# Portable three-phase charging cable for electric cars

**Who and why**
Drivers with a red three-phase socket at home or work, but no fixed charger. They want 11 kW there and wherever they travel, from one cable with a wall plug, a control box and a car connector.

**Business**
- 20,000 a year; a mid-priced product

**Function**
- 230/400 V, 50 Hz, 16 A on three phases; signals to the car per IEC 61851-1
- Charging current and delayed start are set on the box, which shows its state in the dark
- Cuts off at 30 mA AC or 6 mA DC leakage

**Must mate with**
- Wall socket IEC 60309-2, 16 A, five poles, 6 h: plug shroud 56.1 mm outside, 48.8 inside, 37 deep; four 5 mm pins and one 7 mm earth pin on a 26.5 mm circle
- Car inlet IEC 62196-2 Type 2, pins 6 and 3 mm: connector face 63 x 56 mm, well 51.8 mm across and 35.5 deep; the car locks it

**Size and handling**
- At most 3.3 kg complete
- Box, with whatever guards its cables, within 350 x 115 x 65 mm
- At least 4.5 m from socket to car
- Each end pushes home with under 100 N
- Connector face stays clean in a car boot, with nothing loose to lose

**Hard life**
- Outdoors, in air up to 40 °C; box IP65, plugs IP44 when mated
- A car wheel may roll over the box: 0.2 MPa on its front
- A 150 N tug on any cable must not load the electrical connections; if a cable does tear out, earth parts last

**Safety and service**
- Live parts can be reached only with a tool
- A workshop can replace either cable with hand tools, without soldering

---

## What the brief means in loads
- Power: 1.73 x 400 V x 16 A = 11.1 kW.
- Tyre: 0.2 MPa on a front about 90 mm wide inside its rim.
- Tug: 150 N at four places, the two ends of each cable.
- At 20,000 a year, moulds and stamping dies pay for themselves, but every hand-fitted wire costs time.

## Sixteen amps over five metres
1. **Cable: 2.5 mm² cores, 12.5 mm sheath.** Three loaded cores lose 3 x 16² x 0.0175/2.5 = 5.4 W per metre. With 1.5 mm² they would lose two thirds more, and 4 mm² adds 67 g of copper per metre. The car's cable has a sixth core, 0.5 mm², for the pilot signal.
2. **A short lead to the wall, a long one to the car.** The leakage sensor sees only what lies beyond it, so the unwatched lead has just 0.31 m free. The car's cable has 4.6 m.

## A box that a wheel may cross
3. **Two boards, one above the other.** They measure 172 x 87 and 169 x 70 mm, about 26,800 mm² together. The room inside offers about 20,000 mm², so one layer would not fit. The lower board carries power. The upper one hangs from the front shell, near display and keys.
4. **The leakage sensor sets the height.** It stands 30 mm tall on the power board and leaves 1.3 mm under the control board. With floor, boards and front the box is 55 mm high, and the raised keys make it 56.
5. **Three walls on the middle line.** A 4 mm front held only at its edges would see 0.75 x 0.2 x (90/4)² = 76 MPa, and polycarbonate yields near 60. Walls 3 mm thick therefore rise from the back through slots in the power board. Ribs of the front bear on them through the control board, with 0.1 mm play. Two of the walls also stop a lug of L1 from turning onto L2.
6. **Flame-retardant PC, closed from behind.** Six M4 screws enter brass inserts in the front shell, so the box can be reopened. A 2.5 mm sponge gasket is squeezed to 1.7 mm, by 32 %. Silicone plugs close the screw wells.
7. **Touch keys.** Push buttons would need two more sealed openings. Here a spring under each key senses a finger through 5 mm of plastic, and nothing moves. A backlit display and a light bar show the state.

## Cables that get pulled
8. **Open notches, not threaded glands.** A gland in a closed hole means threading every core and lug through the wall. A TPU boot drops into a notch with its cable and is squeezed by the front shell.
9. **The grip is separate from the seal.** In the box a stainless saddle presses the sheath onto two cradles, 1 mm deep from each side. Behind every grip the earth core gets the most slack.
10. **Screw terminals.** Ring lugs 6.6 mm wide pass the 7.5 mm eyes of the current transformers, so a cable changes without soldering. Both earth lugs share one terminal, and earth is never switched. Two forks on the wall lead the supply's earth core past the power parts.

## A wall plug that opens only on purpose
11. **Loose brass pins behind a carrier.** Moulding pins in would mean loading five inserts each cycle. Instead their 9 mm heads are shut between shroud and a glass-filled PA6 carrier, held by one screw. M3 screws clamp the cores.
12. **Threaded body with a latch.** The body screws onto the shroud against an O-ring. A stainless leaf springs into its window and blocks the way back until a screwdriver presses it.
13. **One nut grips and seals.** Its cone closes a collet on an EPDM seal and drives two rings of teeth into the sheath. Free to turn, it would come off by hand, uncover a 26 mm neck that leads to the cores and let go of the cable. A screw in the body therefore rests its head in one of twelve notches round the nut, which lie 1.5/12 = 0.13 mm of travel apart.

## A connector face that must pass gauges
14. **A separate nose in PA6-GF30.** Moulding the face as part of two handle halves would run a seam through the well. One piece avoids that, and offers the car's bolt a recess left, right and on top.
15. **Slit brass contacts, silver-plated.** Four fingers spread 0.15 mm each over a 6 mm pin. The earth mouth stands 2 mm ahead of the phases, and the pilots 9.5 mm behind them. A 680 ohm resistor tells the car what the cable can carry.
16. **Grip bent by 42°, clamp beyond the bend.** A clamp near the contacts would force the stiff sheath round the knee. At 66 mm down the grip it lies in line with the tail boot, and only the cores bend.
17. **A TPU cap on a tether** covers the face. The tether rings the tail boot and buttons into the cap.

## Making
- Injection moulding: shells, fascia, window, light guide, plug housings with carrier and collet, nose, retainer, handles, clamp bar, tail cap, boots, dust cap and tether. Walls are drafted; plug body and gland nut need unscrewing cores.
- Compression moulding: gland seal and screw plugs.
- Progressive dies: 180,000 terminals and 40,000 saddles a year, and the latch leaf.
- Turning: 100,000 pins and 140,000 contacts a year, with bores suited to drills.
- Steel-rule cutting: contact seal and foam pad.
- Coiling: touch springs. Both boards are etched, placed and soldered.
- Bought: cables, sensors, display, gasket, O-rings, inserts, lugs, ferrules, washers, coding resistor and screws.

## Assembly
1. Build the wall plug on its lead: pins, carrier, cores, latch, then O-ring, body, seal, collet and nut from the free end. Lock the nut with its screw.
2. Pass the cores through retainer and seal, crimp the contacts, load the nose and screw the retainer down.
3. Lay nose and cable in the lower handle, clamp, seal, add the upper handle, then snap on the tail. Fit cap and tether.
4. Screw in the power board, seat boots and cables, pass the lugs through their sensors and bolt them, tighten the saddles.
5. Build display and control board into the front shell, plug in the board link, close and test.

## Check against the brief
- **11 kW:** the current path is sized for 16 A; temperature rise to be tested.
- **Settings, display, signals to the car:** provided; to be tested.
- **Leakage cut-off:** the sensor is rated 30 mA AC and 6 mA DC; tripping to be tested.
- **Both mating faces:** drawn round the standard sizes with draft; to be gauged.
- **Mass:** met, 1.5 kg of pieces + 5.6 m x 0.25 kg/m = 2.9 kg.
- **Box:** met, 310 x 100 x 56 mm over boots and keys.
- **Reach:** met, 0.31 + 0.28 + 4.6 = 5.2 m.
- **Push under 100 N:** to be tested. I estimate 4 N a finger, so the five power contacts need 5 x 4 x 4 N x 0.2 = 16 N.
- **Clean face, nothing loose:** met by the tethered cap.
- **40 °C:** to be tested. About 6 W through 0.08 m² at 5 W/m²K warms the box by 15 K.
- **IP65 and IP44:** to be tested. Between screws the sponge may lift the rim by about 0.15 mm.
- **Wheel:** to be tested. I expect 0.5 mm of sag and up to 40 MPa.
- **150 N tug, earth last:** to be tested.
- **Live parts:** met at box and connector. Not yet shown on the wall plug, where a latch holds the body and a screw the gland nut. A twist of 5 Nm by hand would load that screw's head with 5/0.0245 = 200 N; to be tested.
- **Cable change:** met, but the connector is sealed for life and is replaced with its cable.
- **Cost:** not costed. The harnesses take about half an hour of handwork.

One more need is missed: neither plug has a temperature sensor, so a worn wall socket can overheat unnoticed. Before release the wall plug must get one near its pins, and its lead two thin signal cores beside the five it has, so that the box can cut the current in time. Still to be worked out are the sensor's seat and its insulation from the live pins, the way of the two cores through plug and box, their input on a board, and the temperature at which the box cuts off. The model has none of this yet.

design.py (build123d, millimetres) builds the pieces and their assembly, and ends with product, the parts list, where each made piece names the folder of its shop programs. Its other words: bodies: what moves as one, the first standing still; joins: how the copies of a body hold; joints: a tree, each at 0 in the pose drawn; holds_by: the pair that keeps a setting, or hand, or load; loose: taken away before the rest moves; stops: copies that meet at the end of a range; order: each copy with the way it comes from, and how far; show: about six seconds of the product at work; stands: false if it is held, hung or bolted down; slings: cloth or cord fast to two bodies; in_place: wound, tied or threaded where it sits; limbs: a latch, tab or flap that bends as part of its piece; yearly: how many are made in a year; spec: the ratings, loads, sizes and flows of such a product; tools: tool points with their payload; harnesses: wires and cables with their ends, holds and runs, cut to length. Part 1 of 2:

FILE: design.py
"""Portable 11 kW three-phase charging cable: wall plug, control box and Type 2 connector."""
from functools import cache
from math import cos, radians, sin, tan

from build123d import *


DRAFT = 0.6
SCREW_PILOT = {2.9: 2.4, 3.5: 2.9}  # thread-forming screws
CABLE_D, CORE_D = 12.5, 3.7  # 5 x 2.5 mm2, and 0.5 mm2 for the pilot, 450/750 V
SEAL_BORE = CABLE_D / 2 - 0.3  # radius of all that seals on the sheath
COLOURS = {"L1": "brown", "L2": "black", "L3": "grey", "N": "blue", "PE": "green-yellow", "CP": "white"}
LINK_NETS = ["+3V3", "GND", "ARM", "TEST", "TRIP", "VN", "RELAY_B", "RELAY_A", "PWM", "CP_SENSE", "NTC", "VIN", "V3", "V2", "V1", "I1", "I2", "I3"]  # between the boards, from pin 1
DISPLAY_NETS = ["GND", "LCD_CS", "LCD_SCK", "LCD_DATA", "LCD_DC", "LCD_RESET", "+3V3", "BACKLIGHT"]

# Control box: origin in the middle of its back
BOX_L, BOX_W, BOX_H, WALL, FRONT_T, RIM = 250, 100, 55, 3, 4, 4.8
END_X = (BOX_L - BOX_W) / 2
SEAM_Z, ENTRY_X, ENTRY_Z, NOTCH_R = 42, 123, 28, 9.5
TUB_LEAN, LID_LEAN, ROOM_LEAN = 2.5, 6, 0.75
GASKET_W, GASKET_H, GROOVE_W, GROOVE_H = 2.5, 2.5, 2.5, 1.7  # sponge, squeezed by a third
GASKET_PATH = (BOX_L - 5, BOX_W - 5)
MIDDLE_SCREWS = [(11.5, y) for y in (-20.5, 20.5)]  # their wells pass through both boards
CASE_SCREWS = [(x, y) for x in (-98, 98) for y in (-25, 25)] + MIDDLE_SCREWS
SCREW_WELL, INSERT_BOSS, INSERT_HOLE = 13.2, 10.6, 5.6
TAB_Y, TAB_Z, TAB_PITCH = BOX_W / 2 - RIM - 3.5, SEAM_Z - 3, 34  # the end tab stands clear of the display's tail
# Two forks on the wall hold the supply's earth core off the relays, and a tab of the front shell shuts each
FORKS, FORK_Y, FORK_Z, FORK, FORK_SLOT = (-2 * TAB_PITCH, 0), -42.8, 36, (2.2, 7.2), CORE_D - 0.2
FASCIA_R, FASCIA_T, TAIL_Y, TAIL_END, TAIL_TIP = 37, 1.5, 22, 88, 107
WINDOW_AT, WINDOW, LEDGE = (-END_X, 0), (26, 33), 2.5
SLOT_AT, SLOT = (41.5, 29.5), (59, 2.2)
KEYS, KEY = [(-46.5, 11.5), (-46.5, -11.5)], (13.5, 5.5)
BOOT_L, BOOT_R, BOOT_TIP_R, BOOT_PITCH, BOOT_SLOT = 32, 14, 11.8, 6.2, 1.5
BOOT_SLOTS = [(5.5 + k * BOOT_PITCH / 2, 1 if k % 2 else -1) for k in range(8)]  # place, open side
SLOT_OVERLAP, BOOT_SQUEEZE, BOOT_FLARE = 2, 0.3, 1.1
CEILING, PANE_Z = BOX_H - FRONT_T, BOX_H - WALL
DISPLAY_Z = PANE_Z - 2  # the window's ledge keeps air over the glass

# Boards and what stands on them
BOARD_T, POWER_Z, CONTROL_Z = 1.6, 10, 42.9
POWER_TOP, CONTROL_TOP = POWER_Z + BOARD_T, CONTROL_Z + BOARD_T
POWER_OUTLINE, CONTROL_OUTLINE, BOARD_R = (-86, -43.5, 86, 43.5), (-91, -34, 78, 36), 6
POWER_SCREWS = [(x, side * y) for x, y in ((-81, 20.5), (80, 37)) for side in (-1, 1)] + [(14, 0)]
POWER_POSTS = [(x, y) for x in (-50, -10) for y in (-21, 21)] + [(-80, 0), (-34, 0), (50, -20), (42, 30)]
CONTROL_SCREWS = [(-62, -29), (-62, 29), (70, -28), (70, 14)]
LANES = {"N": 33.5, "L1": 7.5, "L2": -7.5, "L3": -33.5}
IN_X, OUT_X, EARTH_AT, PILOT_AT = -58, -10, (64, -31), (70.5, 21.5)
# Walls on the middle line part the L1 and L2 lugs and bear a wheel: middle, length, place of the front shell's rib over it
SPINES, SPINE_T, SPINE_RIB = [(IN_X, 32, -48), (OUT_X, 32, -18), (48, 20, 52)], 3, (12, 2.4)
SPINE_SLOTS, WELL_HOLE = [((x, 0), length + 3, SPINE_T + 0.6) for x, length, _ in SPINES], SCREW_WELL + 1.4
FORK_NOTCHES = [(x, 3.6, 5) for x in FORKS]  # in the power board's front edge: place, width, depth
TERMINALS = [*((x, y) for x in (IN_X, OUT_X) for y in LANES.values()), EARTH_AT]
TRANSFORMERS, TRANSFORMER_EYE = {"L1": (25, 4.5), "L2": (25, -14.5), "L3": (25, -33.5)}, 11
TRANSFORMER, TRANSFORMER_PINS = (10, 18.5, 20.5), [(0, -3.5), (0, 3.5)]
SENSOR_AT, SENSOR, SENSOR_PINS = (77, 0), (11, 30, 30), [(0, -3.81 + 2.54 * k) for k in range(4)]
POWER_PLUG, CONTROL_PLUG, DISPLAY_PLUG = (65, -39.5), (33, -14), (-END_X, -29.5)
DISPLAY, FOAM = (34.7, 46, 2.6), (20, 30, 4)
SPRING_D, SPRING_WIRE, SPRING_FREE = 8, 0.4, 10

# Stamped strips from the middle outward: (flat, bend, inner radius)
SADDLE_RUN, SADDLE_T, SADDLE_W = [(1.8, -60, 3.5), (3.5, 60, 1.5), (9.2, 0, 0)], 1.5, 9
SADDLE_X, SADDLE_HOLES, SADDLE_HOLE, SADDLE_DROP, CRADLE_PITCH = 108, (-13.5, 13.5), 3.8, 1, 6.4
BITE = 1  # of cradles and saddle alike, so that the cable stays in line with its boot
TERMINAL_RUN, TERMINAL_T, TERMINAL_W = [(4.3, -90, 1.2), (8.8, 0, 0)], 1.5, 8
TERMINAL_H, LEG_L, LEG_W, LEG_HOLE, COLLAR_H = 8, 3.5, 1.6, 2.6, 1.5
LEGS = [(x, y) for x in (-6.25, 6.25) for y in (-3.2, 3.2)]
LUG_L, LUG_W, LUG_T, LUG_BARREL, WASHER_T = 14, 6.6, 1.6, 4.2, 0.9

# Wall plug, IEC 60309-2, 16 A, 5 poles, 6 h: z forward from the shroud's floor, key at +x
SHROUD_D, SHROUD_BORE, SHROUD_L, PIN_CIRCLE, PIN_D, EARTH_D = 56.1, 48.8, 37, 26.5, 5, 7
PIN_L, PIN_NOSE = SHROUD_L - 0.5, 1.8
PLUG_POLES = {pole: 72 * k for k, pole in enumerate(("PE", "L1", "L2", "L3", "N"))}
FLANGE_R, FLANGE_T, BODY_THREAD, LEAD_IN, SPIGOT_Z = 33, 3, 56, 2, -11
BODY_Z, SHOULDER_Z = -FLANGE_T - 0.2, SPIGOT_Z - 1.6  # the body seats on an O-ring, so that it always reaches its latch
GLAND_THREAD, NUT_Z, NECK_Z, PLUG_END = 32, -63, -76, -98
NUT_COLLAR_D, NUT_NOTCH_D, NUT_SCREW_X, NUT_SCREW_Z = 46, 7.4, 24.5, NUT_Z + 1  # a screw's head in a notch locks the nut
HEAD_D, HEAD_Z, CLAMP_Z, CLAMP_BORE, CLAMP_DEPTH, CARRIER_T = 9, -20, -15.5, 3.2, 9, 2.5
CARRIER_D, FERRULE_D, FERRULE_L, PIN_SCREW_L = 40, 2.5, 8, 6
GLAND_SEAL_Z, COLLET_Z, COLLET_TIP_R, COLLET_CONE = -84, -93.4, 8.6, 19
COLLET_BORE = [(9.7, NECK_Z - 1.6), (8.7, GLAND_SEAL_Z - 1), (6.6, -88), (6.5, -89.5), (5.9, -89.5), (5.85, -91.5), (5.5, -91.5), (5.45, COLLET_Z)]
LATCH_Z, LATCH_WINDOW = -7.1, (3.8, 4.8)
LATCH = Pos(8.2, 23.3, LATCH_Z) * Rot(0, 0, 158) * Rot(90, 0, 0)  # x along the leaf toward its tip, z outward
LATCH_TIP, LATCH_TANG = [(6, 23, 2), (3.8, 0, 0)], [(7.7, -79, 3), (1.8, 22, 2), (2.8, 0, 0)]
LATCH_T, LATCH_W, LATCH_CHAMFER, BARB, BARB_L, LATCH_SWING = 0.5, 4, 0.7, 0.25, 2, 8
LATCH_POCKET = [(-3, 30), (-2.9, 25.2), (1.8, 23.2), (16.72, 18.3), (16.8, 11.6), (17.8, 11.6), (17.95, 30)]
LATCH_BOSS = [(-4.8, 27), (-4.8, 24), (1.2, 21.6), (15, 17), (15, 9.8), (18.6, 9.8), (23, 16), (12, 27)]

# Connector face, IEC 62196-2 Type 2: z forward from the handle, flat at +y
NOSE_D, NOSE_FLAT, NOSE_L, WELL_D, WELL_FLAT, WELL_DEPTH = 63, 24.5, 39, 51.8, 18.9, 35.5
POWER_WAYS = {"PE": (0, 0), "N": (16, 0), "L3": (8, -13.9), "L2": (-8, -13.9), "L1": (-16, 0)}  # seen from the car, CP, L1 and L2 lie on the left
SIGNAL_WAYS = {"CP": (-8, 11.2), "PP": (8, 11.2)}
POWER_TUBE, SIGNAL_TUBE, TUBE_Z, WELL_Z = 13.8, 9.3, NOSE_L - 8, NOSE_L - WELL_DEPTH
COLLAR_Z, SEAL_Z, RETAINER_Z, RETAINER_T, BARREL_Z, CUP_L = -4, -6, -7.5, 4.5, -14, 6
SLEEVE_R, SLEEVE_BORE, LIP_R, SEAT_R, KEY_Y, LOCK_Z = 26.6, 24.2, 28.2, 31.5, 28, 20
RESISTOR, RESISTOR_D, RESISTOR_L = Pos(0, 10.5, RETAINER_Z - 2), 4, 9  # the floor of its pocket in the retainer
RETAINER_SCREWS = [(21.5 * cos(radians(a)), 21.5 * sin(radians(a))) for a in (90, 210, 330)]
CAP_R, CAP_L, TETHER_Z = 34.6, NOSE_L + 2.7, 38
TETHER_T, TETHER_W, EYE_Y, EYE_T, STUD_D = 3, 4.6, -36.8, 2, 2.8
EYE_Z = TETHER_Z - TETHER_T / 2 - EYE_T
# Earth mates first and the pilots last; the cores are crimped into the barrels
POWER_SOCKET = dict(mouth=27, grip=5.7, relief=6.3, depth=21, drilled=21.5, slit=19, kerf=0.8, finger=8, body=8.6, collar=10.5, shank=6, barrel=4.4, core=2.4)
EARTH_SOCKET = POWER_SOCKET | dict(mouth=29, core=2.8)  # its barrel also takes the coding resistor's lead
SIGNAL_SOCKET = dict(mouth=17.5, grip=2.8, relief=3.2, depth=10, drilled=12, slit=11, kerf=0.8, finger=4.4, body=5.4, collar=7, shank=4, barrel=2.8, core=1.2)

# Handle: x back from the nose, y toward the flat; the grip bends down at the knee
KNEE_X, BEND, GRIP_L, TAIL_R = 68, 42, 102, 25.7
GRIP = Pos(KNEE_X, 0) * Rot(0, 0, -BEND)
NOSE, TAIL = Rot(0, -90, 0), GRIP * Pos(GRIP_L, 0) * Rot(0, 90, 0)
HANDLE_SCREWS, POCKET_X, POCKET, POCKET_Y, POCKET_RIB = [(25.5, -12), (25.5, 12)], 20.5, (19, 32), -29.5, 1.6
POST_Y, LAP, SKIRT, ROOM_FLARE = 6, 2, 1.7, {1: 0.1, -1: 0.045}
# The cord grip lies in line with the tail boot, so that only the cores pass the knee; its screws stand along the shell's pull
CLAMP_X, BAR_UP, BAR, BAR_HOOD, BAR_HOLES, BAR_BOSS, BAR_SEAT = 66, 2.7, (11, 32, 4), 9.6, [(0, -10.8), (0, 10.8)], 7.2, 1.2
SEAM_Y, LABEL_AT, LABEL, BAND, MARK_DEPTH = -7.5, (24, 8), (35, 13), (2.6, 6.4), 0.4
SPIGOT_R, SPIGOT_L, BEAD_R = 23.5, 3.8, 24
TAIL_CAP_H, TAIL_NECK_H, TAIL_BOOT_H, TETHER_H, TETHER_GROOVE = 6, 14.5, 29, 18.2, 9.5


def at(place, *point):
    return tuple((place * Pos(*point)).position)


def grip(along, up):
    return at(GRIP, along, up)[:2]


# Sections of the handle: x and y of the back, x and y of the belly, width, fullness, wall
HANDLE = [(-16, 35.3, -16, -35.3, 70.6, 2, 3), (0, 35, 0, -35, 70, 2, 3), (16, 34.7, 17, -34.7, 69.4, 2, 3), (32, 34.3, 34, -34.6, 68.5, 2, 3),
          (45, 34, 44, -32.6, 64, 2.1, 3), (57, 31.2, 54, -29, 57, 2.3, 3), (68, 25.4, 64, -27, 49.5, 2.4, 3),
          (80, 16, 72, -29, 44, 2.4, 3), (*grip(17, 20.7), *grip(32, -18.8), 40.5, 2.4, 3),
          (*grip(38, 21.7), *grip(47, -19.3), 39, 2.4, 3), (*grip(58, 22.9), *grip(63, -19.9), 40, 2.3, 3),
          (*grip(73, 23.9), *grip(77, -20.4), 42.5, 2.2, 3), (*grip(83, 24.6), *grip(86.5, -20.6), 45.5, 2.1, 3),
          (*grip(91, 25.1), *grip(93, -25), 49, 2, 3.5),
          *((*grip(along, TAIL_R), *grip(along, -TAIL_R), 2 * TAIL_R, 2, 3.9) for along in (98, 104, 110))]
SEAM = [(-40, SEAM_Y), (45, SEAM_Y), (61, 7), grip(10, -7), grip(GRIP_L + 60, -4)]

BOX = Pos(0, 0, 24.5)
PLUG = Pos(-47, 304.5, 33.2) * Rot(0, 0, 133) * Rot(84, 0, 0)
CONNECTOR = Pos(113, 337.5, 35) * Rot(0, 0, -18.8) * Rot(7.5, 0, 0)
COIL_AT, LOW, HIGH = (56, 70), CABLE_D / 2, 18.2
COIL = [(149, 30), (139, HIGH), (149, HIGH), (140, HIGH), (135, HIGH), (127, HIGH), (134, HIGH), (123, HIGH),
        *((r, LOW) for r in (126, 121, 129, 129, 139, 148, 142, 142, 151, 160, 155, 155))]  # radius and height at each quarter turn
BOX_RUN = [(183, 12, 49), (201, 40, 40)]
VEHICLE_RUN = [(104, -80, LOW), (150, -59, LOW), (195, -17, LOW), (231, 35, LOW), (254, 91, 7), (260.5, 140, 12), (255, 177, 19)]
SUPPLY_RUN = [(-150, 198, 16), (-173, 155, 9), (-190, 113, LOW), (-197, 69, 11), (-193, 36, 26), (-181, 12, 44)]
TETHER_RUN = [(-38, -48), (-35.5, -63), (-26, -75.5), (-13, -80), (0, -78), (16, -67.5), (31, -54), (48, -43.5), (65, -44), (81, -55), (94, -75), (105, -93), (118, -104), (132, -104.5)]  # in the handle's plane


def turned(profile, *rounds):
    """A body about z from (r, z) corners; rounds are (corner number, radius)."""
    with BuildPart() as body:
        with BuildSketch(Plane.XZ) as section:
            Polygon(*profile, align=None)
            for corner, radius in rounds:
                fillet(section.vertices().sort_by_distance((*profile[corner], 0))[0], radius)
        revolve(axis=Axis.Z)
    return body.part


def post(d, tip, root):
    """A drafted boss or core pin on z, d across at its tip."""
    return turned([(0, tip), (d / 2, tip), (d / 2 + abs(tip - root) * tan(radians(DRAFT)), root), (0, root)])


def pad(length, width, root, tip, draft=1):
    """A drafted rib or pocket on z, length x width at its root."""
    with BuildPart() as body:
        with BuildSketch(Plane.XY.offset(root)):
            Rectangle(length, width)
        extrude(amount=tip - root, taper=draft)
    return body.part


def folded(run, t, width, back=None):
    """A strip bent from x = 0 as run says, and toward -x alike or as back says; the underside of its middle is z = 0."""
    walls = []
    for place, steps in ((Location(), run), (Rot(0, 180, 0), back or run)):
        for flat, angle, radius in steps:
            walls.append(place * Pos(flat / 2, t / 2) * Face.make_rect(flat, t))
            place *= Pos(flat, 0)
            if angle:
                centre = radius + t if angle > 0 else -radius
                walls.append(place * Face.revolve(Edge.make_line((0, 0), (0, t)), abs(angle), Axis((0, centre, 0), (0, 0, angle))))
                place *= Pos(0, centre) * Rot(0, 0, angle) * Pos(0, -centre)
    with BuildPart() as strip:
        extrude([Plane.XZ * wall for wall in walls], width / 2, both=True)
    return strip.part


def clamp_bed(floor, cored_to):
    """Two cradles that bite the sheath and two bosses for a saddle, ribbed against the pull; the cable lies on the x axis."""
    top = -SADDLE_DROP - 0.5
    with BuildPart() as bed:
        with GridLocations(CRADLE_PITCH, 0, 2, 1):
            add(pad(2.6, 2 * SADDLE_HOLES[1], floor, top, DRAFT))
        with Locations((0, 0, BITE)):
            Cylinder(CABLE_D / 2, 2 * CRADLE_PITCH, rotation=(0, 90, 0), mode=Mode.SUBTRACT)
        with Locations([(0, y) for y in SADDLE_HOLES]):
            add([post(7.2, -SADDLE_DROP, floor), pad(14, 2.4, floor, top, DRAFT)])
            add(post(SCREW_PILOT[3.5] - 0.4, cored_to, 0), mode=Mode.SUBTRACT)
    return bed.part


def tub(inset, floor, lean, radius):
    with BuildPart() as body:
        with BuildSketch(Plane.XY.offset(SEAM_Z)):
            SlotOverall(BOX_L - 2 * inset, BOX_W - 2 * inset)
        extrude(amount=floor - SEAM_Z, taper=lean)
        fillet(body.edges().group_by(Axis.Z)[0], radius)
        add(pad(2 * (ENTRY_X - inset), 2 * BOX_W, SEAM_Z, -1), mode=Mode.INTERSECT)  # flat seats for the boots
    return body.part


def cable_seat(radius, x0, x1, flare=0.3, proud=0):
    """A U round the cable, up to the seam."""
    top = SEAM_Z - ENTRY_Z + proud
    with BuildPart() as seat:
        with BuildSketch(Plane.YZ.offset(x0)):
            with BuildLine():
                Polyline((radius, 0), (radius + flare, top), (-radius - flare, top), (-radius, 0))
                ThreePointArc((-radius, 0), (0, -radius), (radius, 0))
            make_face()
        extrude(amount=x1 - x0)
    return seat.part


ENDS = [Rot(0, 0, 180), Rot(0, 0, 0)]  # supply end, vehicle end
ENTRIES = [end * Pos(ENTRY_X, 0, ENTRY_Z) for end in ENDS]
CLAMPS = [end * Pos(SADDLE_X, 0, ENTRY_Z) for end in ENDS]
UPRIGHT = Rot(-90, 0, 0)
HANDLE_CLAMP = Pos(grip(CLAMP_X, BAR_UP)) * UPRIGHT


def make_rear_shell():
    with BuildPart() as shell:
        add(tub(0, 0, TUB_LEAN, 6))
        add(tub(RIM, WALL, ROOM_LEAN, 3), mode=Mode.SUBTRACT)
        with Locations(ENTRIES):
            add(cable_seat(NOTCH_R, -7, 2), mode=Mode.SUBTRACT)
        with Locations(CLAMPS):
            add(clamp_bed(WALL - ENTRY_Z, WALL - ENTRY_Z + 1))
        with Locations(CASE_SCREWS):  # wells, with a rim that centres the front shell
            add(post(SCREW_WELL, SEAM_Z + 1.2, WALL))
            add([post(8.8, SEAM_Z - WALL, 0), post(INSERT_BOSS + 0.3, SEAM_Z, BOX_H), post(4.5, SEAM_Z - WALL, BOX_H)], mode=Mode.SUBTRACT)
        with Locations(POWER_SCREWS):
            add(post(6.4, POWER_Z, WALL))
            add(post(SCREW_PILOT[2.9] - 0.1, WALL, POWER_Z), mode=Mode.SUBTRACT)
        with Locations(POWER_POSTS):
            add(post(2.6, POWER_Z, WALL))
        add([Pos(x, 0) * pad(length, SPINE_T, WALL, CONTROL_Z - 0.1, 0.5) for x, length, _ in SPINES])
        with Locations([(x, FORK_Y) for x in FORKS]):
            add(pad(*FORK, WALL, TAB_Z - 0.3, 0.5))
            add(Pos(0, 0, FORK_Z) * cable_seat(FORK_SLOT / 2, -FORK[0], FORK[0]), mode=Mode.SUBTRACT)
    return shell.part


def fascia_outline(play=0):
    with BuildSketch() as outline:
        with BuildLine():
            ThreePointArc((-END_X, FASCIA_R), (-END_X - FASCIA_R, 0), (FASCIA_R - END_X, 0))
            waist = RadiusArc((FASCIA_R - END_X, 0), (FASCIA_R - END_X + TAIL_Y, TAIL_Y), TAIL_Y)
            Line(waist @ 1, (TAIL_TIP, TAIL_Y))
            RadiusArc((TAIL_END, FASCIA_R), (TAIL_TIP, TAIL_Y), 45)
            Line((TAIL_END, FASCIA_R), (-END_X, FASCIA_R))
        make_face()
        fillet(outline.vertices().sort_by(Axis.X)[-2:], 2.8)
        if play:
            offset(amount=play)
    return outline.sketch


def make_front_shell():
    with BuildPart() as shell:
        with BuildSketch(Plane.XY.offset(SEAM_Z)):
            SlotOverall(BOX_L, BOX_W)
        extrude(amount=BOX_H - SEAM_Z, taper=LID_LEAN)
        chamfer(shell.edges().group_by(Axis.Z)[-1], 2.6)
        fillet(shell.edges().filter_by(Plane.XY).filter_by_position(Axis.Z, CEILING, BOX_H), 2)
        with BuildSketch(Plane.XY.offset(SEAM_Z)):
            SlotOverall(BOX_L - 2 * RIM, BOX_W - 2 * RIM)
        extrude(amount=CEILING - SEAM_Z, taper=ROOM_LEAN, mode=Mode.SUBTRACT)
        fillet(shell.edges(Select.LAST).group_by(Axis.Z)[-1], 1.2)
        extrude(gasket_band(GROOVE_W).moved(Pos(0, 0, SEAM_Z)), GROOVE_H, mode=Mode.SUBTRACT)
        extrude(fascia_outline(0.15).moved(Pos(0, 0, BOX_H)), FASCIA_T, dir=(0, 0, -1), mode=Mode.SUBTRACT)
        with Locations(WINDOW_AT):  # ledges under window and light guide
            add(pad(DISPLAY[0] + 2, DISPLAY[1] + 2, CEILING, DISPLAY_Z))
        with Locations(SLOT_AT):
            add(pad(SLOT[0] + 9, SLOT[1] + 9, CEILING, DISPLAY_Z))
        for floor, margin in ((PANE_Z, LEDGE), (DISPLAY_Z, 0)):
            with BuildSketch(Plane.XY.offset(floor)):
                with Locations(WINDOW_AT):
                    RectangleRounded(*(size + 2 * margin + 0.3 for size in WINDOW), 1)
                with Locations(SLOT_AT):
                    SlotOverall(*(size + 2 * margin + 0.3 for size in SLOT))
            extrude(amount=BOX_H - floor, mode=Mode.SUBTRACT)
        with Locations([(x, 0) for _, _, x in SPINES]):  # ribs that bear on the rear shell's walls through the control board
            add(pad(*SPINE_RIB, CEILING, CONTROL_TOP))
        with Locations(ENDS), Locations((0, TAB_Y)), GridLocations(TAB_PITCH, 0, 5, 1):  # tabs that back the rear shell's rim
            add([pad(2.6, 8, CEILING, SEAM_Z), pad(2.2, 6.6, SEAM_Z, TAB_Z, 5)])
        with Locations(CASE_SCREWS):
            add(post(INSERT_BOSS, SEAM_Z, CEILING))
            add(post(INSERT_HOLE - 0.1, SEAM_Z + 9.5, SEAM_Z), mode=Mode.SUBTRACT)
        with Locations(CONTROL_SCREWS):
            add(post(6.4, CONTROL_TOP, CEILING))
            add(post(SCREW_PILOT[2.9] - 0.1, CEILING + 0.7, CONTROL_TOP), mode=Mode.SUBTRACT)
        with Locations(KEYS):  # seats of the touch springs
            add(post(6.8, CEILING - 2, CEILING))
            add(post(4.2, CEILING, CEILING - 2), mode=Mode.SUBTRACT)
        with Locations(WINDOW_AT), GridLocations(24, DISPLAY[1] + 1.9, 2, 2):  # fences round the display
            add(pad(6, 1.6, CEILING, CEILING - 4))
        with Locations(WINDOW_AT), GridLocations(DISPLAY[0] + 1.9, 26, 2, 2):
            add(pad(1.6, 8, CEILING, CEILING - 4))
    return shell.part


def gasket_band(width):
    with BuildSketch() as band:
        SlotOverall(*(size + width for size in GASKET_PATH))
        SlotOverall(*(size - width for size in GASKET_PATH), mode=Mode.SUBTRACT)
    return band.sketch


def make_gasket():
    with BuildPart() as gasket:
        extrude(gasket_band(GASKET_W), GASKET_H)
    return gasket.part


def make_screw_plug():
    return turned([(0, 0), (5.35, 0), (5.35, 5), (4.5, 7), (0, 7)], (1, 0.5))


def make_fascia():
    with BuildPart() as fascia:
        with BuildSketch():
            add(fascia_outline())
            with Locations(WINDOW_AT):
                RectangleRounded(*(size + 0.2 for size in WINDOW), 0.6, mode=Mode.SUBTRACT)
            with Locations(SLOT_AT):
                SlotOverall(*(size + 0.2 for size in SLOT), mode=Mode.SUBTRACT)
        extrude(amount=FASCIA_T)
        with BuildSketch(Plane.XY.offset(FASCIA_T)), Locations(KEYS):
            SlotOverall(*KEY, rotation=90)
        extrude(amount=1, taper=35)
    return fascia.part


def make_window():
    with BuildPart() as window:
        with BuildSketch():
            RectangleRounded(*(size + 2 * LEDGE for size in WINDOW), 1)
        extrude(amount=WALL - FASCIA_T)
        with BuildSketch():
            RectangleRounded(*WINDOW, 0.5)
        extrude(amount=WALL)
    return window.part


def make_light_guide():
    with BuildPart() as guide:
        with BuildSketch():
            SlotOverall(*(size + 2 * LEDGE for size in SLOT))
        extrude(amount=WALL - FASCIA_T)
        with BuildSketch() as blade:
            SlotOverall(*SLOT)
        extrude(amount=WALL)
        extrude(blade.sketch, -5, taper=1)
    return guide.part


def make_display():
    with BuildPart() as display:
        with Locations((0, 0, -DISPLAY[2] / 2)):
            Box(*DISPLAY)
    return display.part


def make_foam_pad():
    with BuildPart() as foam:
        with BuildSketch():
            RectangleRounded(*FOAM[:2], 2)
        extrude(amount=FOAM[2])
    return foam.part


def boot_slots(side):
    return [Pos(x, 0) * Rot(-90 * side, 0, 0) * pad(BOOT_SLOT, 40, BOOT_R + 1, -SLOT_OVERLAP, DRAFT) for x, s in BOOT_SLOTS if s == side]


def make_boot():
    with BuildPart() as boot:
        add(cable_seat(BOOT_R - 1.5, -RIM - 2.6, 2))
        add(ENTRIES[1].inverse() * (tub(0, 0, TUB_LEAN, 6) - tub(RIM, WALL, ROOM_LEAN, 3)), mode=Mode.SUBTRACT)  # groove for the wall
        add(cable_seat(NOTCH_R + BOOT_SQUEEZE, -RIM - 1, 1, BOOT_FLARE))  # wedges into the notch
        add(cable_seat(NOTCH_R, -RIM - 1, -1.5, proud=BOOT_SQUEEZE))  # the front shell bears here, inside the gasket
        add(turned([(0, 1), (BOOT_R - 0.1, 1), (BOOT_TIP_R, BOOT_L), (0, BOOT_L)], (2, 2.5)), rotation=(0, 90, 0))
        Cylinder(SEAL_BORE, 3 * BOOT_L, rotation=(0, 90, 0), mode=Mode.SUBTRACT)
        add(boot_slots(1) + boot_slots(-1), mode=Mode.SUBTRACT)
    return boot.part


def make_cable_clamp():
    with BuildPart() as saddle:
        add(folded(SADDLE_RUN, SADDLE_T, SADDLE_W), rotation=(0, 0, 90))
        with Locations([(0, y) for y in SADDLE_HOLES]):
            Hole(SADDLE_HOLE / 2)
    return saddle.part


def make_terminal():
    foot = TERMINAL_T - TERMINAL_H
    with BuildPart() as terminal:
        add(folded(TERMINAL_RUN, TERMINAL_T, TERMINAL_W))
        with Locations((0, 0, foot - LEG_L)):
            Box(20, TERMINAL_W - 2 * LEG_W, 2 * LEG_L, mode=Mode.SUBTRACT)
        with Locations((0, 0, -COLLAR_H / 2)):  # drawn collar, tapped M4
            Cylinder(2 + TERMINAL_T / 2, COLLAR_H)
        Hole(2)
    return terminal.part


def board(outline, holes, slots=(), notches=()):
    x0, y0, x1, y1 = outline
    with BuildPart() as laminate:
        with BuildSketch():
            with Locations(((x0 + x1) / 2, (y0 + y1) / 2)):
                RectangleRounded(x1 - x0, y1 - y0, BOARD_R)
            for places, pattern, d in holes:
                with Locations(*places), Locations(*pattern):
                    Circle(d / 2, mode=Mode.SUBTRACT)
            with Locations(MIDDLE_SCREWS):
                Circle(WELL_HOLE / 2, mode=Mode.SUBTRACT)
            for place, length, width in slots:
                with Locations(place):
                    SlotOverall(length, width, mode=Mode.SUBTRACT)
            for x, width, depth in notches:
                with Locations((x, y0)):
                    SlotOverall(2 * depth, width, rotation=90, mode=Mode.SUBTRACT)
        extrude(amount=BOARD_T)
    return laminate.part


def make_power_board():
    return board(POWER_OUTLINE, [(POWER_SCREWS, [(0, 0)], 3.2), (TERMINALS, LEGS, LEG_HOLE), (TRANSFORMERS.values(), TRANSFORMER_PINS, 1), ([SENSOR_AT], SENSOR_PINS, 1)], SPINE_SLOTS, FORK_NOTCHES)


def make_control_board():
    return board(CONTROL_OUTLINE, [(CONTROL_SCREWS, [(0, 0)], 3.2)])


def ring_sensor(size, eye_z, eye_d, pins):
    with BuildPart() as sensor:
        Box(*size, align=(Align.CENTER, Align.CENTER, Align.MIN))
        fillet(sensor.edges().filter_by(Axis.X).group_by(Axis.Z)[-1], 0.45 * size[1])
        with Locations((0, 0, eye_z)):
            Cylinder(eye_d / 2, size[0], rotation=(0, 90, 0), mode=Mode.SUBTRACT)
        with Locations(pins):
            Cylinder(0.4, 7)
    return sensor.part


def make_current_transformer():  # a crimped lug passes its eye
    return ring_sensor(TRANSFORMER, TRANSFORMER_EYE, 7.5, TRANSFORMER_PINS)


def make_leakage_sensor():
    return ring_sensor(SENSOR, ENTRY_Z - POWER_TOP, 13.5, SENSOR_PINS)


def coil(d, wire, length):
    with BuildPart() as spring:
        with BuildSketch():
            Circle(d / 2)
            Circle(d / 2 - wire, mode=Mode.SUBTRACT)
        extrude(amount=length)
    return spring.part


def make_touch_spring():
    return coil(SPRING_D, SPRING_WIRE, CEILING - CONTROL_TOP)


def spigot_room():
    """The hollow behind the shroud, less the boss round the latch's blind pocket."""
    with BuildPart() as room:
        add(post(49.2, -FLANGE_T, SPIGOT_Z))
        with BuildSketch(Plane.XY.offset(-FLANGE_T)):
            Polygon(*LATCH_BOSS, align=None)
        extrude(amount=SPIGOT_Z + FLANGE_T, taper=1, mode=Mode.SUBTRACT)
    return room.part


def latch_pocket():
    with BuildPart() as pocket:
        with BuildSketch(Plane.XY.offset(LATCH_Z)):
            Polygon(*LATCH_POCKET, align=None)
        extrude(amount=LATCH_W, both=True)
        add(Pos(0, 0, LATCH_Z) * UPRIGHT * pad(40, LATCH_W + 0.45, 30, 11, 0.5), mode=Mode.INTERSECT)
    return pocket.part


def make_plug_shroud():
    r, bore = SHROUD_D / 2, SHROUD_BORE / 2
    with BuildPart() as shroud:
        add(turned([(0, 0), (bore - 0.15, 0), (bore + 0.2, SHROUD_L), (r, SHROUD_L), (r, 28.5), (r - 0.25, 28.4), (r - 0.25, 3), (r, 2.9),
                    (r, 0), (FLANGE_R, -0.2), (FLANGE_R, -FLANGE_T), (0, -FLANGE_T)], (3, 0.6), (9, 0.5)))
        with BuildSketch(Plane.XY.offset(SPIGOT_Z)):  # M56 x 2
            Circle(BODY_THREAD / 2)
        extrude(amount=-FLANGE_T - SPIGOT_Z)
        add(spigot_room(), mode=Mode.SUBTRACT)
        add(latch_pocket(), mode=Mode.SUBTRACT)
        with BuildSketch(Plane.XY.offset(SHROUD_L)), Locations((r + 1, 0)):  # key, 6 wide and 3 high
            RectangleRounded(4, 6, 1)
        extrude(amount=-12)
        add(Pos(r, 0) * post(2.6, SHROUD_L - 10, SHROUD_L), mode=Mode.SUBTRACT)  # cored
        add(post(7.2, HEAD_Z, -FLANGE_T))
        add(post(SCREW_PILOT[3.5] - 0.4, -FLANGE_T, HEAD_Z), mode=Mode.SUBTRACT)
        for pole, place in PINS.items():
            with Locations(place):
                Hole((EARTH_D if pole == "PE" else PIN_D) / 2 + 0.1)
    return shroud.part


PINS = {pole: Rot(0, 0, angle) * Pos(PIN_CIRCLE / 2, 0) for pole, angle in PLUG_POLES.items()}


def plug_pin(d):
    with BuildPart() as pin:
        add(turned([(0, PIN_L), (d / 2, PIN_L), (d / 2, -FLANGE_T), (HEAD_D / 2, -FLANGE_T), (HEAD_D / 2, HEAD_Z), (CLAMP_BORE / 2, HEAD_Z),
                    (CLAMP_BORE / 2, HEAD_Z + CLAMP_DEPTH), (0, HEAD_Z + CLAMP_DEPTH + 0.3 * CLAMP_BORE)], (1, PIN_NOSE)))
        with BuildSketch(Plane.YZ), Locations((0, CLAMP_Z)):  # M3
            Circle(1.5)
        extrude(amount=HEAD_D, mode=Mode.SUBTRACT)
    return pin.part


def make_phase_pin():
    return plug_pin(PIN_D)


def make_earth_pin():
    return plug_pin(EARTH_D)


def make_pin_carrier():
    with BuildPart() as carrier:
        add(post(CARRIER_D, HEAD_Z - CARRIER_T, HEAD_Z))
        with Locations(*PINS.values()):
            add(post(HEAD_D + 3.2, -FLANGE_T - 0.2, HEAD_Z))
            add(post(HEAD_D + 0.2, HEAD_Z, 0), mode=Mode.SUBTRACT)
            add(Pos(5, 0) * pad(7, 6.6, 0, HEAD_Z), mode=Mode.SUBTRACT)  # way for the clamping screw
            Hole(2.8)  # passes the ferrule's collar
        Hole(1.9)
    return carrier.part


def make_ferrule():
    return coil(FERRULE_D, 0.15, FERRULE_L)


def make_latch_spring():
    """A pawl with a barbed tang: the body rides over it as it is screwed on, and its window's edge butts on the tip the other way."""
    with BuildPart() as leaf:
        add(folded(LATCH_TIP, LATCH_T, LATCH_W + 2 * BARB, LATCH_TANG))
        foot = leaf.faces().sort_by(Axis.Z)[0]
        with Locations(Plane(foot.center(), x_dir=(0, 1, 0), z_dir=-foot.normal_at()).offset(BARB_L)), GridLocations(LATCH_W + 2, 0, 2, 1):
            Box(2, 60, 30, align=(Align.CENTER, Align.CENTER, Align.MIN), mode=Mode.SUBTRACT)
        corners = leaf.edges().filter_by(lambda edge: abs(edge.length - LATCH_T) < 0.01).group_by(Axis.X)
        chamfer(corners[0] + corners[-1], LATCH_CHAMFER)
    return leaf.part


def latch_window():
    """It runs in past the crests of the body's thread."""
    return Pos(0, 0, LATCH_Z) * UPRIGHT * pad(*LATCH_WINDOW, BODY_THREAD / 2 - 1.5, FLANGE_R, -1)


def plug_room():
    """A cone that presses the latch down, M56 x 2, the O-ring's shoulder and the room for the cores."""
    thread, neck = BODY_THREAD / 2, GLAND_THREAD / 2
    return turned([(0, 0), (thread + 1.5, 0), (thread + 1.5, BODY_Z), (thread, BODY_Z - LEAD_IN), (thread, SHOULDER_Z), (24.3, SHOULDER_Z), (23, -40.6),
                   (neck - 2.5, -46.1), (neck - 2.9, NECK_Z), (0, NECK_Z)], (6, 4.6), (7, 7.4))


def make_plug_body():
    neck = GLAND_THREAD / 2
    with BuildPart() as body:
        add(turned([(0, BODY_Z), (31.8, BODY_Z), (31.8, -4.2), (31, -4.6), (31, -12.6), (31.8, -13), (31.8, -14.8), (26.7, -15),
                    (25.4, -42), (neck, -47.5), (neck, NECK_Z), (0, NECK_Z)], (8, 7), (9, 5), (7, 1)))
        with BuildSketch(Plane.XZ):  # horn for the socket's lid
            with BuildLine():
                front = ThreePointArc((-24, -36), (-28.2, -43.6), (-35.4, -48.2))
                back = ThreePointArc((-34.8, -49.9), (-26.9, -45.4), (-22.4, -37))
                Line(front @ 1, back @ 0)
                Line(back @ 1, front @ 0)
            make_face()
        extrude(amount=6, both=True)
        with BuildSketch(Plane.XZ):
            Polygon((-15, -49.2), (-15, -40), (-24.5, -40), (-28, -44.6), (-34, -49.2), align=None)
        extrude(amount=1.5, both=True)
        with Locations((NUT_SCREW_X, 0)):  # boss for the nut's locking screw, ribbed to the neck
            add([post(7.2, NUT_SCREW_Z, -40), Pos(-4.5, 0) * pad(10, 5, -40, NUT_SCREW_Z)])
            add(post(SCREW_PILOT[3.5] - 0.3, NUT_SCREW_Z + 14, NUT_SCREW_Z), mode=Mode.SUBTRACT)
        add(plug_room(), mode=Mode.SUBTRACT)
        add(latch_window(), mode=Mode.SUBTRACT)
    return body.part


def on_cone(z):
    return COLLET_TIP_R + (z - COLLET_Z) * tan(radians(COLLET_CONE)), z


def nut_room():
    """M32 x 1.5, then the cone that closes the collet."""
    thread = GLAND_THREAD / 2
    return turned([(0, NUT_Z), (18.6, NUT_Z), (18.4, NUT_Z - 3), (thread, NUT_Z - 4), (thread, NECK_Z - 3), (15.4, -87), (14.4, -92.5), (12.4, -92.5),
                   (12.3, -87), on_cone(-87), on_cone(-95.5), (6.8, -95.5), (6.7, PLUG_END), (0, PLUG_END)])


def make_gland_nut():
    with BuildPart() as nut:
        add(turned([(0, NUT_Z), (19.8, NUT_Z), (18.4, PLUG_END), (0, PLUG_END)], (2, 11)))
        add(post(NUT_COLLAR_D, NUT_Z - 5, NUT_Z))
        with PolarLocations(NUT_SCREW_X, 12):  # notches for the locking screw's head
            add(post(NUT_NOTCH_D, NUT_Z + 1, NUT_Z - 6), mode=Mode.SUBTRACT)
        with PolarLocations(19.3, 6, 15):  # grip ribs
            add(turned([(0, NUT_Z - 4), (1.7, NUT_Z - 4), (1.2, NUT_Z - 21), (0, NUT_Z - 21)], (2, 1)))
        add(nut_room(), mode=Mode.SUBTRACT)
    return nut.part


def make_gland_seal():
    return turned([(SEAL_BORE, NECK_Z), (14.8, NECK_Z), (14.8, NECK_Z - 2), (9.4, NECK_Z - 2), (9.4, GLAND_SEAL_Z), (SEAL_BORE, GLAND_SEAL_Z)], (3, 0.5), (4, 0.5))


def make_collet():  # the nut closes the fingers on the seal and, beyond it, their two teeth into the sheath
    with BuildPart() as collet:
        add(turned([*COLLET_BORE[::-1], (14.8, NECK_Z - 1.6), (14.8, NECK_Z - 3.6), (11.6, NECK_Z - 3.6), on_cone(GLAND_SEAL_Z - 1), on_cone(COLLET_Z)]))
        with PolarLocations(8.5, 8):
            add(pad(9, 1.8, COLLET_Z - 0.5, NECK_Z - 5), mode=Mode.SUBTRACT)
    return collet.part


def flatted(d, flat):
    with BuildSketch() as outline:
        Circle(d / 2)
        with Locations((0, flat + d / 2)):
            Rectangle(d, d, mode=Mode.SUBTRACT)
    return outline.sketch


WAYS = [(POWER_WAYS, POWER_TUBE, POWER_SOCKET), (SIGNAL_WAYS, SIGNAL_TUBE, SIGNAL_SOCKET)]


def lock_recess(angle, reach=0):
    """Where the car's bolt enters the nose: from either side, or from above at 90 degrees."""
    skin = NOSE_FLAT if angle == 90 else NOSE_D / 2
    return Pos(0, 0, LOCK_Z) * Rot(0, 0, angle) * Rot(0, 90, 0) * pad(8, 6, skin - 3.8, skin + reach, -1)


def make_connector_nose():
    with BuildPart() as nose:
        with BuildSketch(Plane.XY.offset(WELL_Z)):
            add(flatted(NOSE_D, NOSE_FLAT))
        extrude(amount=WELL_DEPTH, taper=0.75)
        chamfer(nose.edges().group_by(Axis.Z)[-1], 0.8)
        # collar for the cap, groove for the O-ring and the handle's lip, flange that seats in the handle
        add(turned([(0, WELL_Z), (NOSE_D / 2 + 0.2, WELL_Z), (NOSE_D / 2 + 0.2, 0.2), (SLEEVE_R, 0), (SLEEVE_R, -WALL - 0.15), (SEAT_R, -WALL - 0.3),
                    (SEAT_R, -5.9), (SLEEVE_R, -6.1), (SLEEVE_R, RETAINER_Z), (0, RETAINER_Z)]))
        with BuildSketch(Plane.XY.offset(NOSE_L)):
            add(flatted(WELL_D + 0.7, WELL_FLAT + 0.35))
        extrude(amount=-WELL_DEPTH, taper=DRAFT, mode=Mode.SUBTRACT)
        with Locations((0, KEY_Y + 3, -WALL - 2)):  # the flange's flat is the key
            Box(32, 6, 4, mode=Mode.SUBTRACT)
        add(post(2 * SLEEVE_BORE, 1, RETAINER_Z), mode=Mode.SUBTRACT)
        with Locations(RETAINER_SCREWS):
            add(post(6.4, RETAINER_Z, 1))
            add(post(SCREW_PILOT[2.9] - 0.1, 1.7, RETAINER_Z), mode=Mode.SUBTRACT)
        for ways, tube, socket in WAYS:
            with Locations(*ways.values()):
                add([post(tube - 0.3, TUBE_Z, WELL_Z), post(tube - 0.4, SEAL_Z, 1)])
                add([post(socket["body"] + 0.1, socket["mouth"] + 2.4, SEAL_Z), post(socket["collar"] + 0.2, COLLAR_Z, SEAL_Z),
                     post(socket["relief"] + 0.4, TUBE_Z, SEAL_Z)], mode=Mode.SUBTRACT)
        add([lock_recess(angle) for angle in (0, 90, 180)], mode=Mode.SUBTRACT)
    return nose.part


def socket_profile(s):
    """Outside of a socket from mouth to barrel, as (diameter, z)."""
    root = s["mouth"] - s["slit"] - 1
    return [(s["finger"], s["mouth"]), (s["finger"], root), (s["body"], root - 1), (s["body"], COLLAR_Z), (s["collar"], COLLAR_Z), (s["collar"], SEAL_Z),
            (s["shank"], SEAL_Z), (s["shank"], RETAINER_Z), (s["barrel"], RETAINER_Z), (s["barrel"], BARREL_Z)]


def socket_bore(s):
    """Lead-in, contact land and relief, as (diameter, z)."""
    return [(d, s["mouth"] - z) for d, z in ((s["relief"] + 0.3, 0), (s["grip"], 0.8), (s["grip"], 3), (s["relief"], 4), (s["relief"], s["depth"]), (s["grip"], s["depth"]))]


def socket(s):
    end = s["mouth"] - s["drilled"]
    hollows = [(s["core"], BARREL_Z), (s["core"], BARREL_Z + CUP_L), (0, BARREL_Z + CUP_L + 0.3 * s["core"]), (0, end - 0.3 * s["grip"]), (s["grip"], end)]
    with BuildPart() as contact:
        add(turned([(d / 2, z) for d, z in socket_profile(s) + hollows + socket_bore(s)[::-1]]))
        with Locations([Pos(0, 0, s["mouth"]) * Rot(0, 0, angle) for angle in (0, 90)]):
            Box(s["collar"], s["kerf"], 2 * s["slit"], mode=Mode.SUBTRACT)
    return contact.part


def make_power_socket():
    return socket(POWER_SOCKET)


def make_earth_socket():
    return socket(EARTH_SOCKET)


def make_signal_socket():
    return socket(SIGNAL_SOCKET)


def make_contact_seal():
    with BuildPart() as seal:
        with BuildSketch():
            Circle(SLEEVE_BORE - 0.2)
            with Locations(RETAINER_SCREWS):
                Circle(3.6, mode=Mode.SUBTRACT)
            for ways, _, s in WAYS:
                with Locations(*ways.values()):
                    Circle(s["shank"] / 2 - 0.1, mode=Mode.SUBTRACT)
        extrude(amount=2)
    return seal.part


def make_retainer():
    with BuildPart() as retainer:
        add(post(2 * SLEEVE_R - 1, RETAINER_Z - RETAINER_T, RETAINER_Z))
        for ways, _, s in WAYS:
            with Locations(*ways.values()):
                add(post(s["barrel"] + 3.4, BARREL_Z, RETAINER_Z))
                add(post(s["barrel"] + 0.3, RETAINER_Z, BARREL_Z), mode=Mode.SUBTRACT)
        with Locations(at(RESISTOR, 0, 0, 0)[:2]):  # pocket for the coding resistor
            add(post(RESISTOR_D + 2.6, BARREL_Z, RETAINER_Z))
            add(post(RESISTOR_D + 0.1, RESISTOR.position.Z, BARREL_Z), mode=Mode.SUBTRACT)
        with Locations(RETAINER_SCREWS):
            Hole(1.6)
    return retainer.part


def make_coding_resistor():  # between PP and earth; both flying leads leave its sleeve at one end
    return turned([(0, 0), (RESISTOR_D / 2, 0), (RESISTOR_D / 2, -RESISTOR_L), (0, -RESISTOR_L)], (1, 0.6))


def make_dust_cap():
    with BuildPart() as cap:
        add(turned([(0, CAP_L), (CAP_R - 1.5, CAP_L), (CAP_R - 0.3, 30), (CAP_R, 0.8), (NOSE_D / 2 - 0.1, 0.8), (NOSE_D / 2 - 0.5, NOSE_L), (0, NOSE_L)], (1, 2.5), (2, 60)))
        with BuildSketch(Plane.XY.offset(EYE_Z)), Locations((0, EYE_Y)):  # eye for the tether
            RectangleRounded(6.5, 8, 1)
            Circle(STUD_D / 2, mode=Mode.SUBTRACT)
        extrude(amount=EYE_T)
    return cap.part


def make_tether():  # moulded by itself and buttoned into the cap
    """A strap with a ring round the tail boot, about z, and a barbed stud at its far end."""
    handle, half, ring = TAIL.inverse(), TETHER_T / 2, TETHER_GROOVE + TETHER_T
    way = [at(handle, *p) for p in ((-TETHER_Z, EYE_Y + 2.5), (-TETHER_Z, EYE_Y - 4), *TETHER_RUN)]
    with BuildPart() as tether:
        with BuildLine():
            path = Spline(*way, (0, -ring - 5, TETHER_H), (0, 1.5 - ring, TETHER_H), tangents=(Vector(way[1]) - way[0], (0, 1, 0)))
        with BuildSketch(Plane(way[0], x_dir=(1, 0, 0), z_dir=path % 0)):
            Ellipse(TETHER_W / 2, half)
        sweep()
        add(turned([(TETHER_GROOVE, TETHER_H - 1.6), (ring, TETHER_H - 1.6), (ring, TETHER_H + 1.6), (TETHER_GROOVE, TETHER_H + 1.6)]))
        with Locations(handle * NOSE * Pos(0, EYE_Y, EYE_Z)):
            add(turned([(0, EYE_T + half), (STUD_D / 2, EYE_T + half), (STUD_D / 2, 0), (STUD_D / 2 + 0.7, 0), (1, -2), (0, -2)]))
    return tether.part

def section(x0, y0, x1, y1, width, n, wall, inset, side):
    """A section of the handle, inset from its skin; with side (1 or -1), of the room in that shell, which opens past the seam."""
    middle, up = Vector(x0 + x1, y0 + y1) / 2, Vector(x0 - x1, y0 - y1) / 2
    up -= up.normalized() * (wall if side else inset)
    across = Vector(0, 0, width / 2 - (wall + 0.3 if side else inset))
    rays = [(cos(radians(a)), sin(radians(a))) for a in (range(-90, 91, 15) if side else range(0, 360, 15))]
    spots = [Vector(u, v) / (abs(u) ** n + abs(v) ** n) ** (1 / n) for u, v in rays]
    if side:
        left, right = [[Vector(-past, way * (1 + past * ROOM_FLARE[side])) for past in (0.3, 0.6)] for way in (-1, 1)]
        spots = left[::-1] + spots + right
    points = [middle + up * (side or 1) * spot.X + across * spot.Y for spot in spots]
    curve = Edge.make_spline(points, periodic=not side, parameters=list(range(len(points) + (not side))))
    return Wire([curve, Edge.make_line(points[-1], points[0])] if side else [curve])


@cache
def handle_body(inset=0, side=0):
    rows = HANDLE
    for _ in range(2):  # cutting the corners between sections smooths the skin
        rows = [rows[0], *([p + (q - p) * f for p, q in zip(a, b)] for a, b in zip(rows, rows[1:]) for f in (0.25, 0.75)), rows[-1]]
        del rows[1], rows[-2]
    return Solid.make_loft([section(*row, inset, side) for row in rows])


@cache
def below_seam(lift=0):
    """All that lies on the lower shell's side of the seam."""
    with BuildPart() as region:
        with BuildSketch() as outline:
            Polygon(*SEAM[::-1], (SEAM[0][0], -150), (SEAM[-1][0], -150), align=None)
            for corner, radius in zip(SEAM[1:4], (11, 3, 20)):
                fillet(outline.vertices().sort_by_distance((*corner, 0))[0], radius)
            if lift:
                offset(amount=lift)
        extrude(amount=80, both=True)
    return region.part


@cache
def within_seam(inset):
    """The seam's outline as seen along y, inset from the skin."""
    line = Wire.make_polygon([(-4, SEAM_Y), *SEAM[1:4], grip(GRIP_L + 2, -5)], close=False)
    spots = [handle_body().find_intersection_points(Axis(line @ (k / 20), (0, 0, 1)))[0][0] for k in range(21)]
    with BuildPart() as region:
        with BuildSketch(Plane.XZ):
            with BuildLine():
                left, right = [Edge.make_spline([Vector(p.X, side * (abs(p.Z) - inset)) for p in spots]) for side in (1, -1)]
                add([left, right])
                Line(left @ 0, right @ 0)
                Line(left @ 1, right @ 1)
            make_face()
        extrude(amount=100, both=True)
    return region.part


def lap_band(play):
    """The lower shell's lip, which lies inside the upper shell's skirt and rises to the axis beside the nose."""
    with BuildPart() as band:
        add(below_seam(LAP))
        add(below_seam(-1), mode=Mode.SUBTRACT)
        with Locations((0, SEAM_Y / 2)):
            Box(2 * (WALL + 1.2 - play), -SEAM_Y, 80)
        split(bisect_by=Plane.YZ.offset(grip(GRIP_L - 2, -5)[0] - play), keep=Keep.BOTTOM)
        add(within_seam(SKIRT + play), mode=Mode.INTERSECT)
    return band.part


def handle_blank(side, ribs):
    """The whole handle."""
    with BuildPart() as room:
        add(handle_body(side=side))
        split(bisect_by=Plane(Pos(WALL, side * LIP_R) * Rot(0, 0, -side) * Plane.YZ.location))
        add(ribs, mode=Mode.SUBTRACT)
        with BuildSketch(Plane.YZ.offset(-1)):  # lip round the nose
            Circle(LIP_R)
        extrude(amount=WALL + 1)
    with BuildPart() as blank:
        add(handle_body())
        split(bisect_by=Plane.YZ)
        split(bisect_by=Plane(TAIL), keep=Keep.BOTTOM)
        with Locations(TAIL):  # spigot and bead for the tail cap
            add(turned([(0, -1), (SPIGOT_R, -1), (SPIGOT_R, 2), (BEAD_R, 2.2), (BEAD_R, 2.6), (SPIGOT_R - 0.1, SPIGOT_L), (0, SPIGOT_L)]))
        add(room.part, mode=Mode.SUBTRACT)
    return blank.part


HANDLE_POSTS = [Pos(x, 0, z) * UPRIGHT for x, z in HANDLE_SCREWS]


def make_upper_handle():
    with BuildPart() as marks:  # band along the seam, label field
        add(below_seam(BAND[1]))
        add(below_seam(BAND[0]), mode=Mode.SUBTRACT)
        with BuildSketch():
            Polygon((2.5, 30), (2.5, -30), grip(GRIP_L - 8, -30), grip(GRIP_L - 8, 60), align=None)
        extrude(amount=40, both=True, mode=Mode.INTERSECT)
        with BuildSketch(), Locations(LABEL_AT):
            SlotOverall(*LABEL)
        extrude(amount=40, both=True)
        add(handle_body(MARK_DEPTH), mode=Mode.SUBTRACT)
    keys = [Pos(WALL + 1, 0, z) * UPRIGHT * pad(3.4, 2.2, 34, KEY_Y + 0.1) for z in (-8, 8)]
    with BuildPart() as shell:
        add(handle_blank(1, [*keys, *(place * post(7, POST_Y, 35) for place in HANDLE_POSTS)]))
        add(below_seam(0.4), mode=Mode.SUBTRACT)
        add(lap_band(0), mode=Mode.SUBTRACT)
        add(marks.part, mode=Mode.SUBTRACT)
        with Locations(HANDLE_POSTS):
            add(post(SCREW_PILOT[3.5] - 0.6, 29, POST_Y), mode=Mode.SUBTRACT)
    return shell.part


def round_cable(radius, up):
    """A cylinder along the grip as it passes under the clamp bar, set off the cable's axis by up."""
    return Rot(0, BEND, 0) * Pos(0, 0, up - BAR_UP) * Rot(0, 90, 0) * turned([(0, -25), (radius, -25), (radius, 25), (0, 25)])


def bar_bed():
    """A cradle that bites the sheath, ribbed to the two bosses of the clamp bar."""
    x, floor, top = (BITE - BAR_UP - CABLE_D / 2) * sin(radians(BEND)), -36, -0.5
    with BuildPart() as bed:
        add(Pos(x, 0) * pad(3, 2 * BAR_HOLES[1][1] + 3.6, floor, top, DRAFT))
        add(round_cable(CABLE_D / 2, BITE), mode=Mode.SUBTRACT)
        with Locations(BAR_HOLES):
            add([post(BAR_BOSS, BAR_SEAT, floor), Pos(x / 2, 0) * pad(-x, 2.6, floor, top, DRAFT)])
            add(post(SCREW_PILOT[3.5] - 0.4, -22, BAR_SEAT), mode=Mode.SUBTRACT)
    return bed.part


def make_clamp_bar():
    with BuildPart() as bar:
        with BuildSketch():
            SlotOverall(BAR[1], BAR[0], rotation=90)
        extrude(amount=BAR_HOOD, taper=4)
        add(round_cable(CABLE_D / 2 + WALL, -BITE) + pad(2 * BAR[0], 2 * BAR[1], 0, BAR[2]), mode=Mode.INTERSECT)  # hood and ears
        add(round_cable(CABLE_D / 2, -BITE), mode=Mode.SUBTRACT)
        with Locations(BAR_HOLES):  # seats on the bosses take the side load
            add(post(BAR_BOSS + 0.3, BAR_SEAT, 0), mode=Mode.SUBTRACT)
            Hole(SADDLE_HOLE / 2)
    return bar.part


def make_lower_handle():
    pocket = Pos(POCKET_X, 0) * UPRIGHT
    ribs = [HANDLE_CLAMP * bar_bed(), pocket * pad(POCKET[0] + 5, POCKET[1] + 5, -36, POCKET_Y + 2.5), *(place * post(7.4, POST_Y, -35) for place in HANDLE_POSTS)]
    with BuildPart() as shell:
        add(handle_blank(-1, ribs))
        add(below_seam() + lap_band(0.15) + HANDLE_CLAMP * pad(18, BAR[1] - 2, -20, BAR[2]) + [place * post(9, POST_Y + 1, -10) for place in HANDLE_POSTS], mode=Mode.INTERSECT)
        with Locations(pocket), GridLocations((POCKET[0] + POCKET_RIB) / 2, 0, 2, 1):
            add(pad((POCKET[0] - POCKET_RIB) / 2, POCKET[1], -36, POCKET_Y), mode=Mode.SUBTRACT)
        with Locations(HANDLE_POSTS):
            add(post(3.8, POCKET_Y, POST_Y), mode=Mode.SUBTRACT)
    return shell.part


def make_tail_cap():
    with BuildPart() as cap:
        add(turned([(SPIGOT_R + 0.1, 0), (TAIL_R, 0), (TAIL_R - 0.1, TAIL_CAP_H), (12.7, TAIL_CAP_H), (12.4, TAIL_NECK_H), (10, TAIL_NECK_H), (10.15, 4),
                    (BEAD_R, 4), (BEAD_R + 0.05, 2.15), (SPIGOT_R + 0.1, 1.95)], (2, 1), (1, 0.4)))
        cone = turned([(0, TAIL_CAP_H), (19, TAIL_CAP_H), (13.6, TAIL_NECK_H), (0, TAIL_NECK_H)])
        with PolarLocations(0, 6, 30):  # ribs
            add(Pos(15.5, 0) * pad(8, 2.3, TAIL_CAP_H, TAIL_CAP_H + 5.5) & cone)
    return cap.part
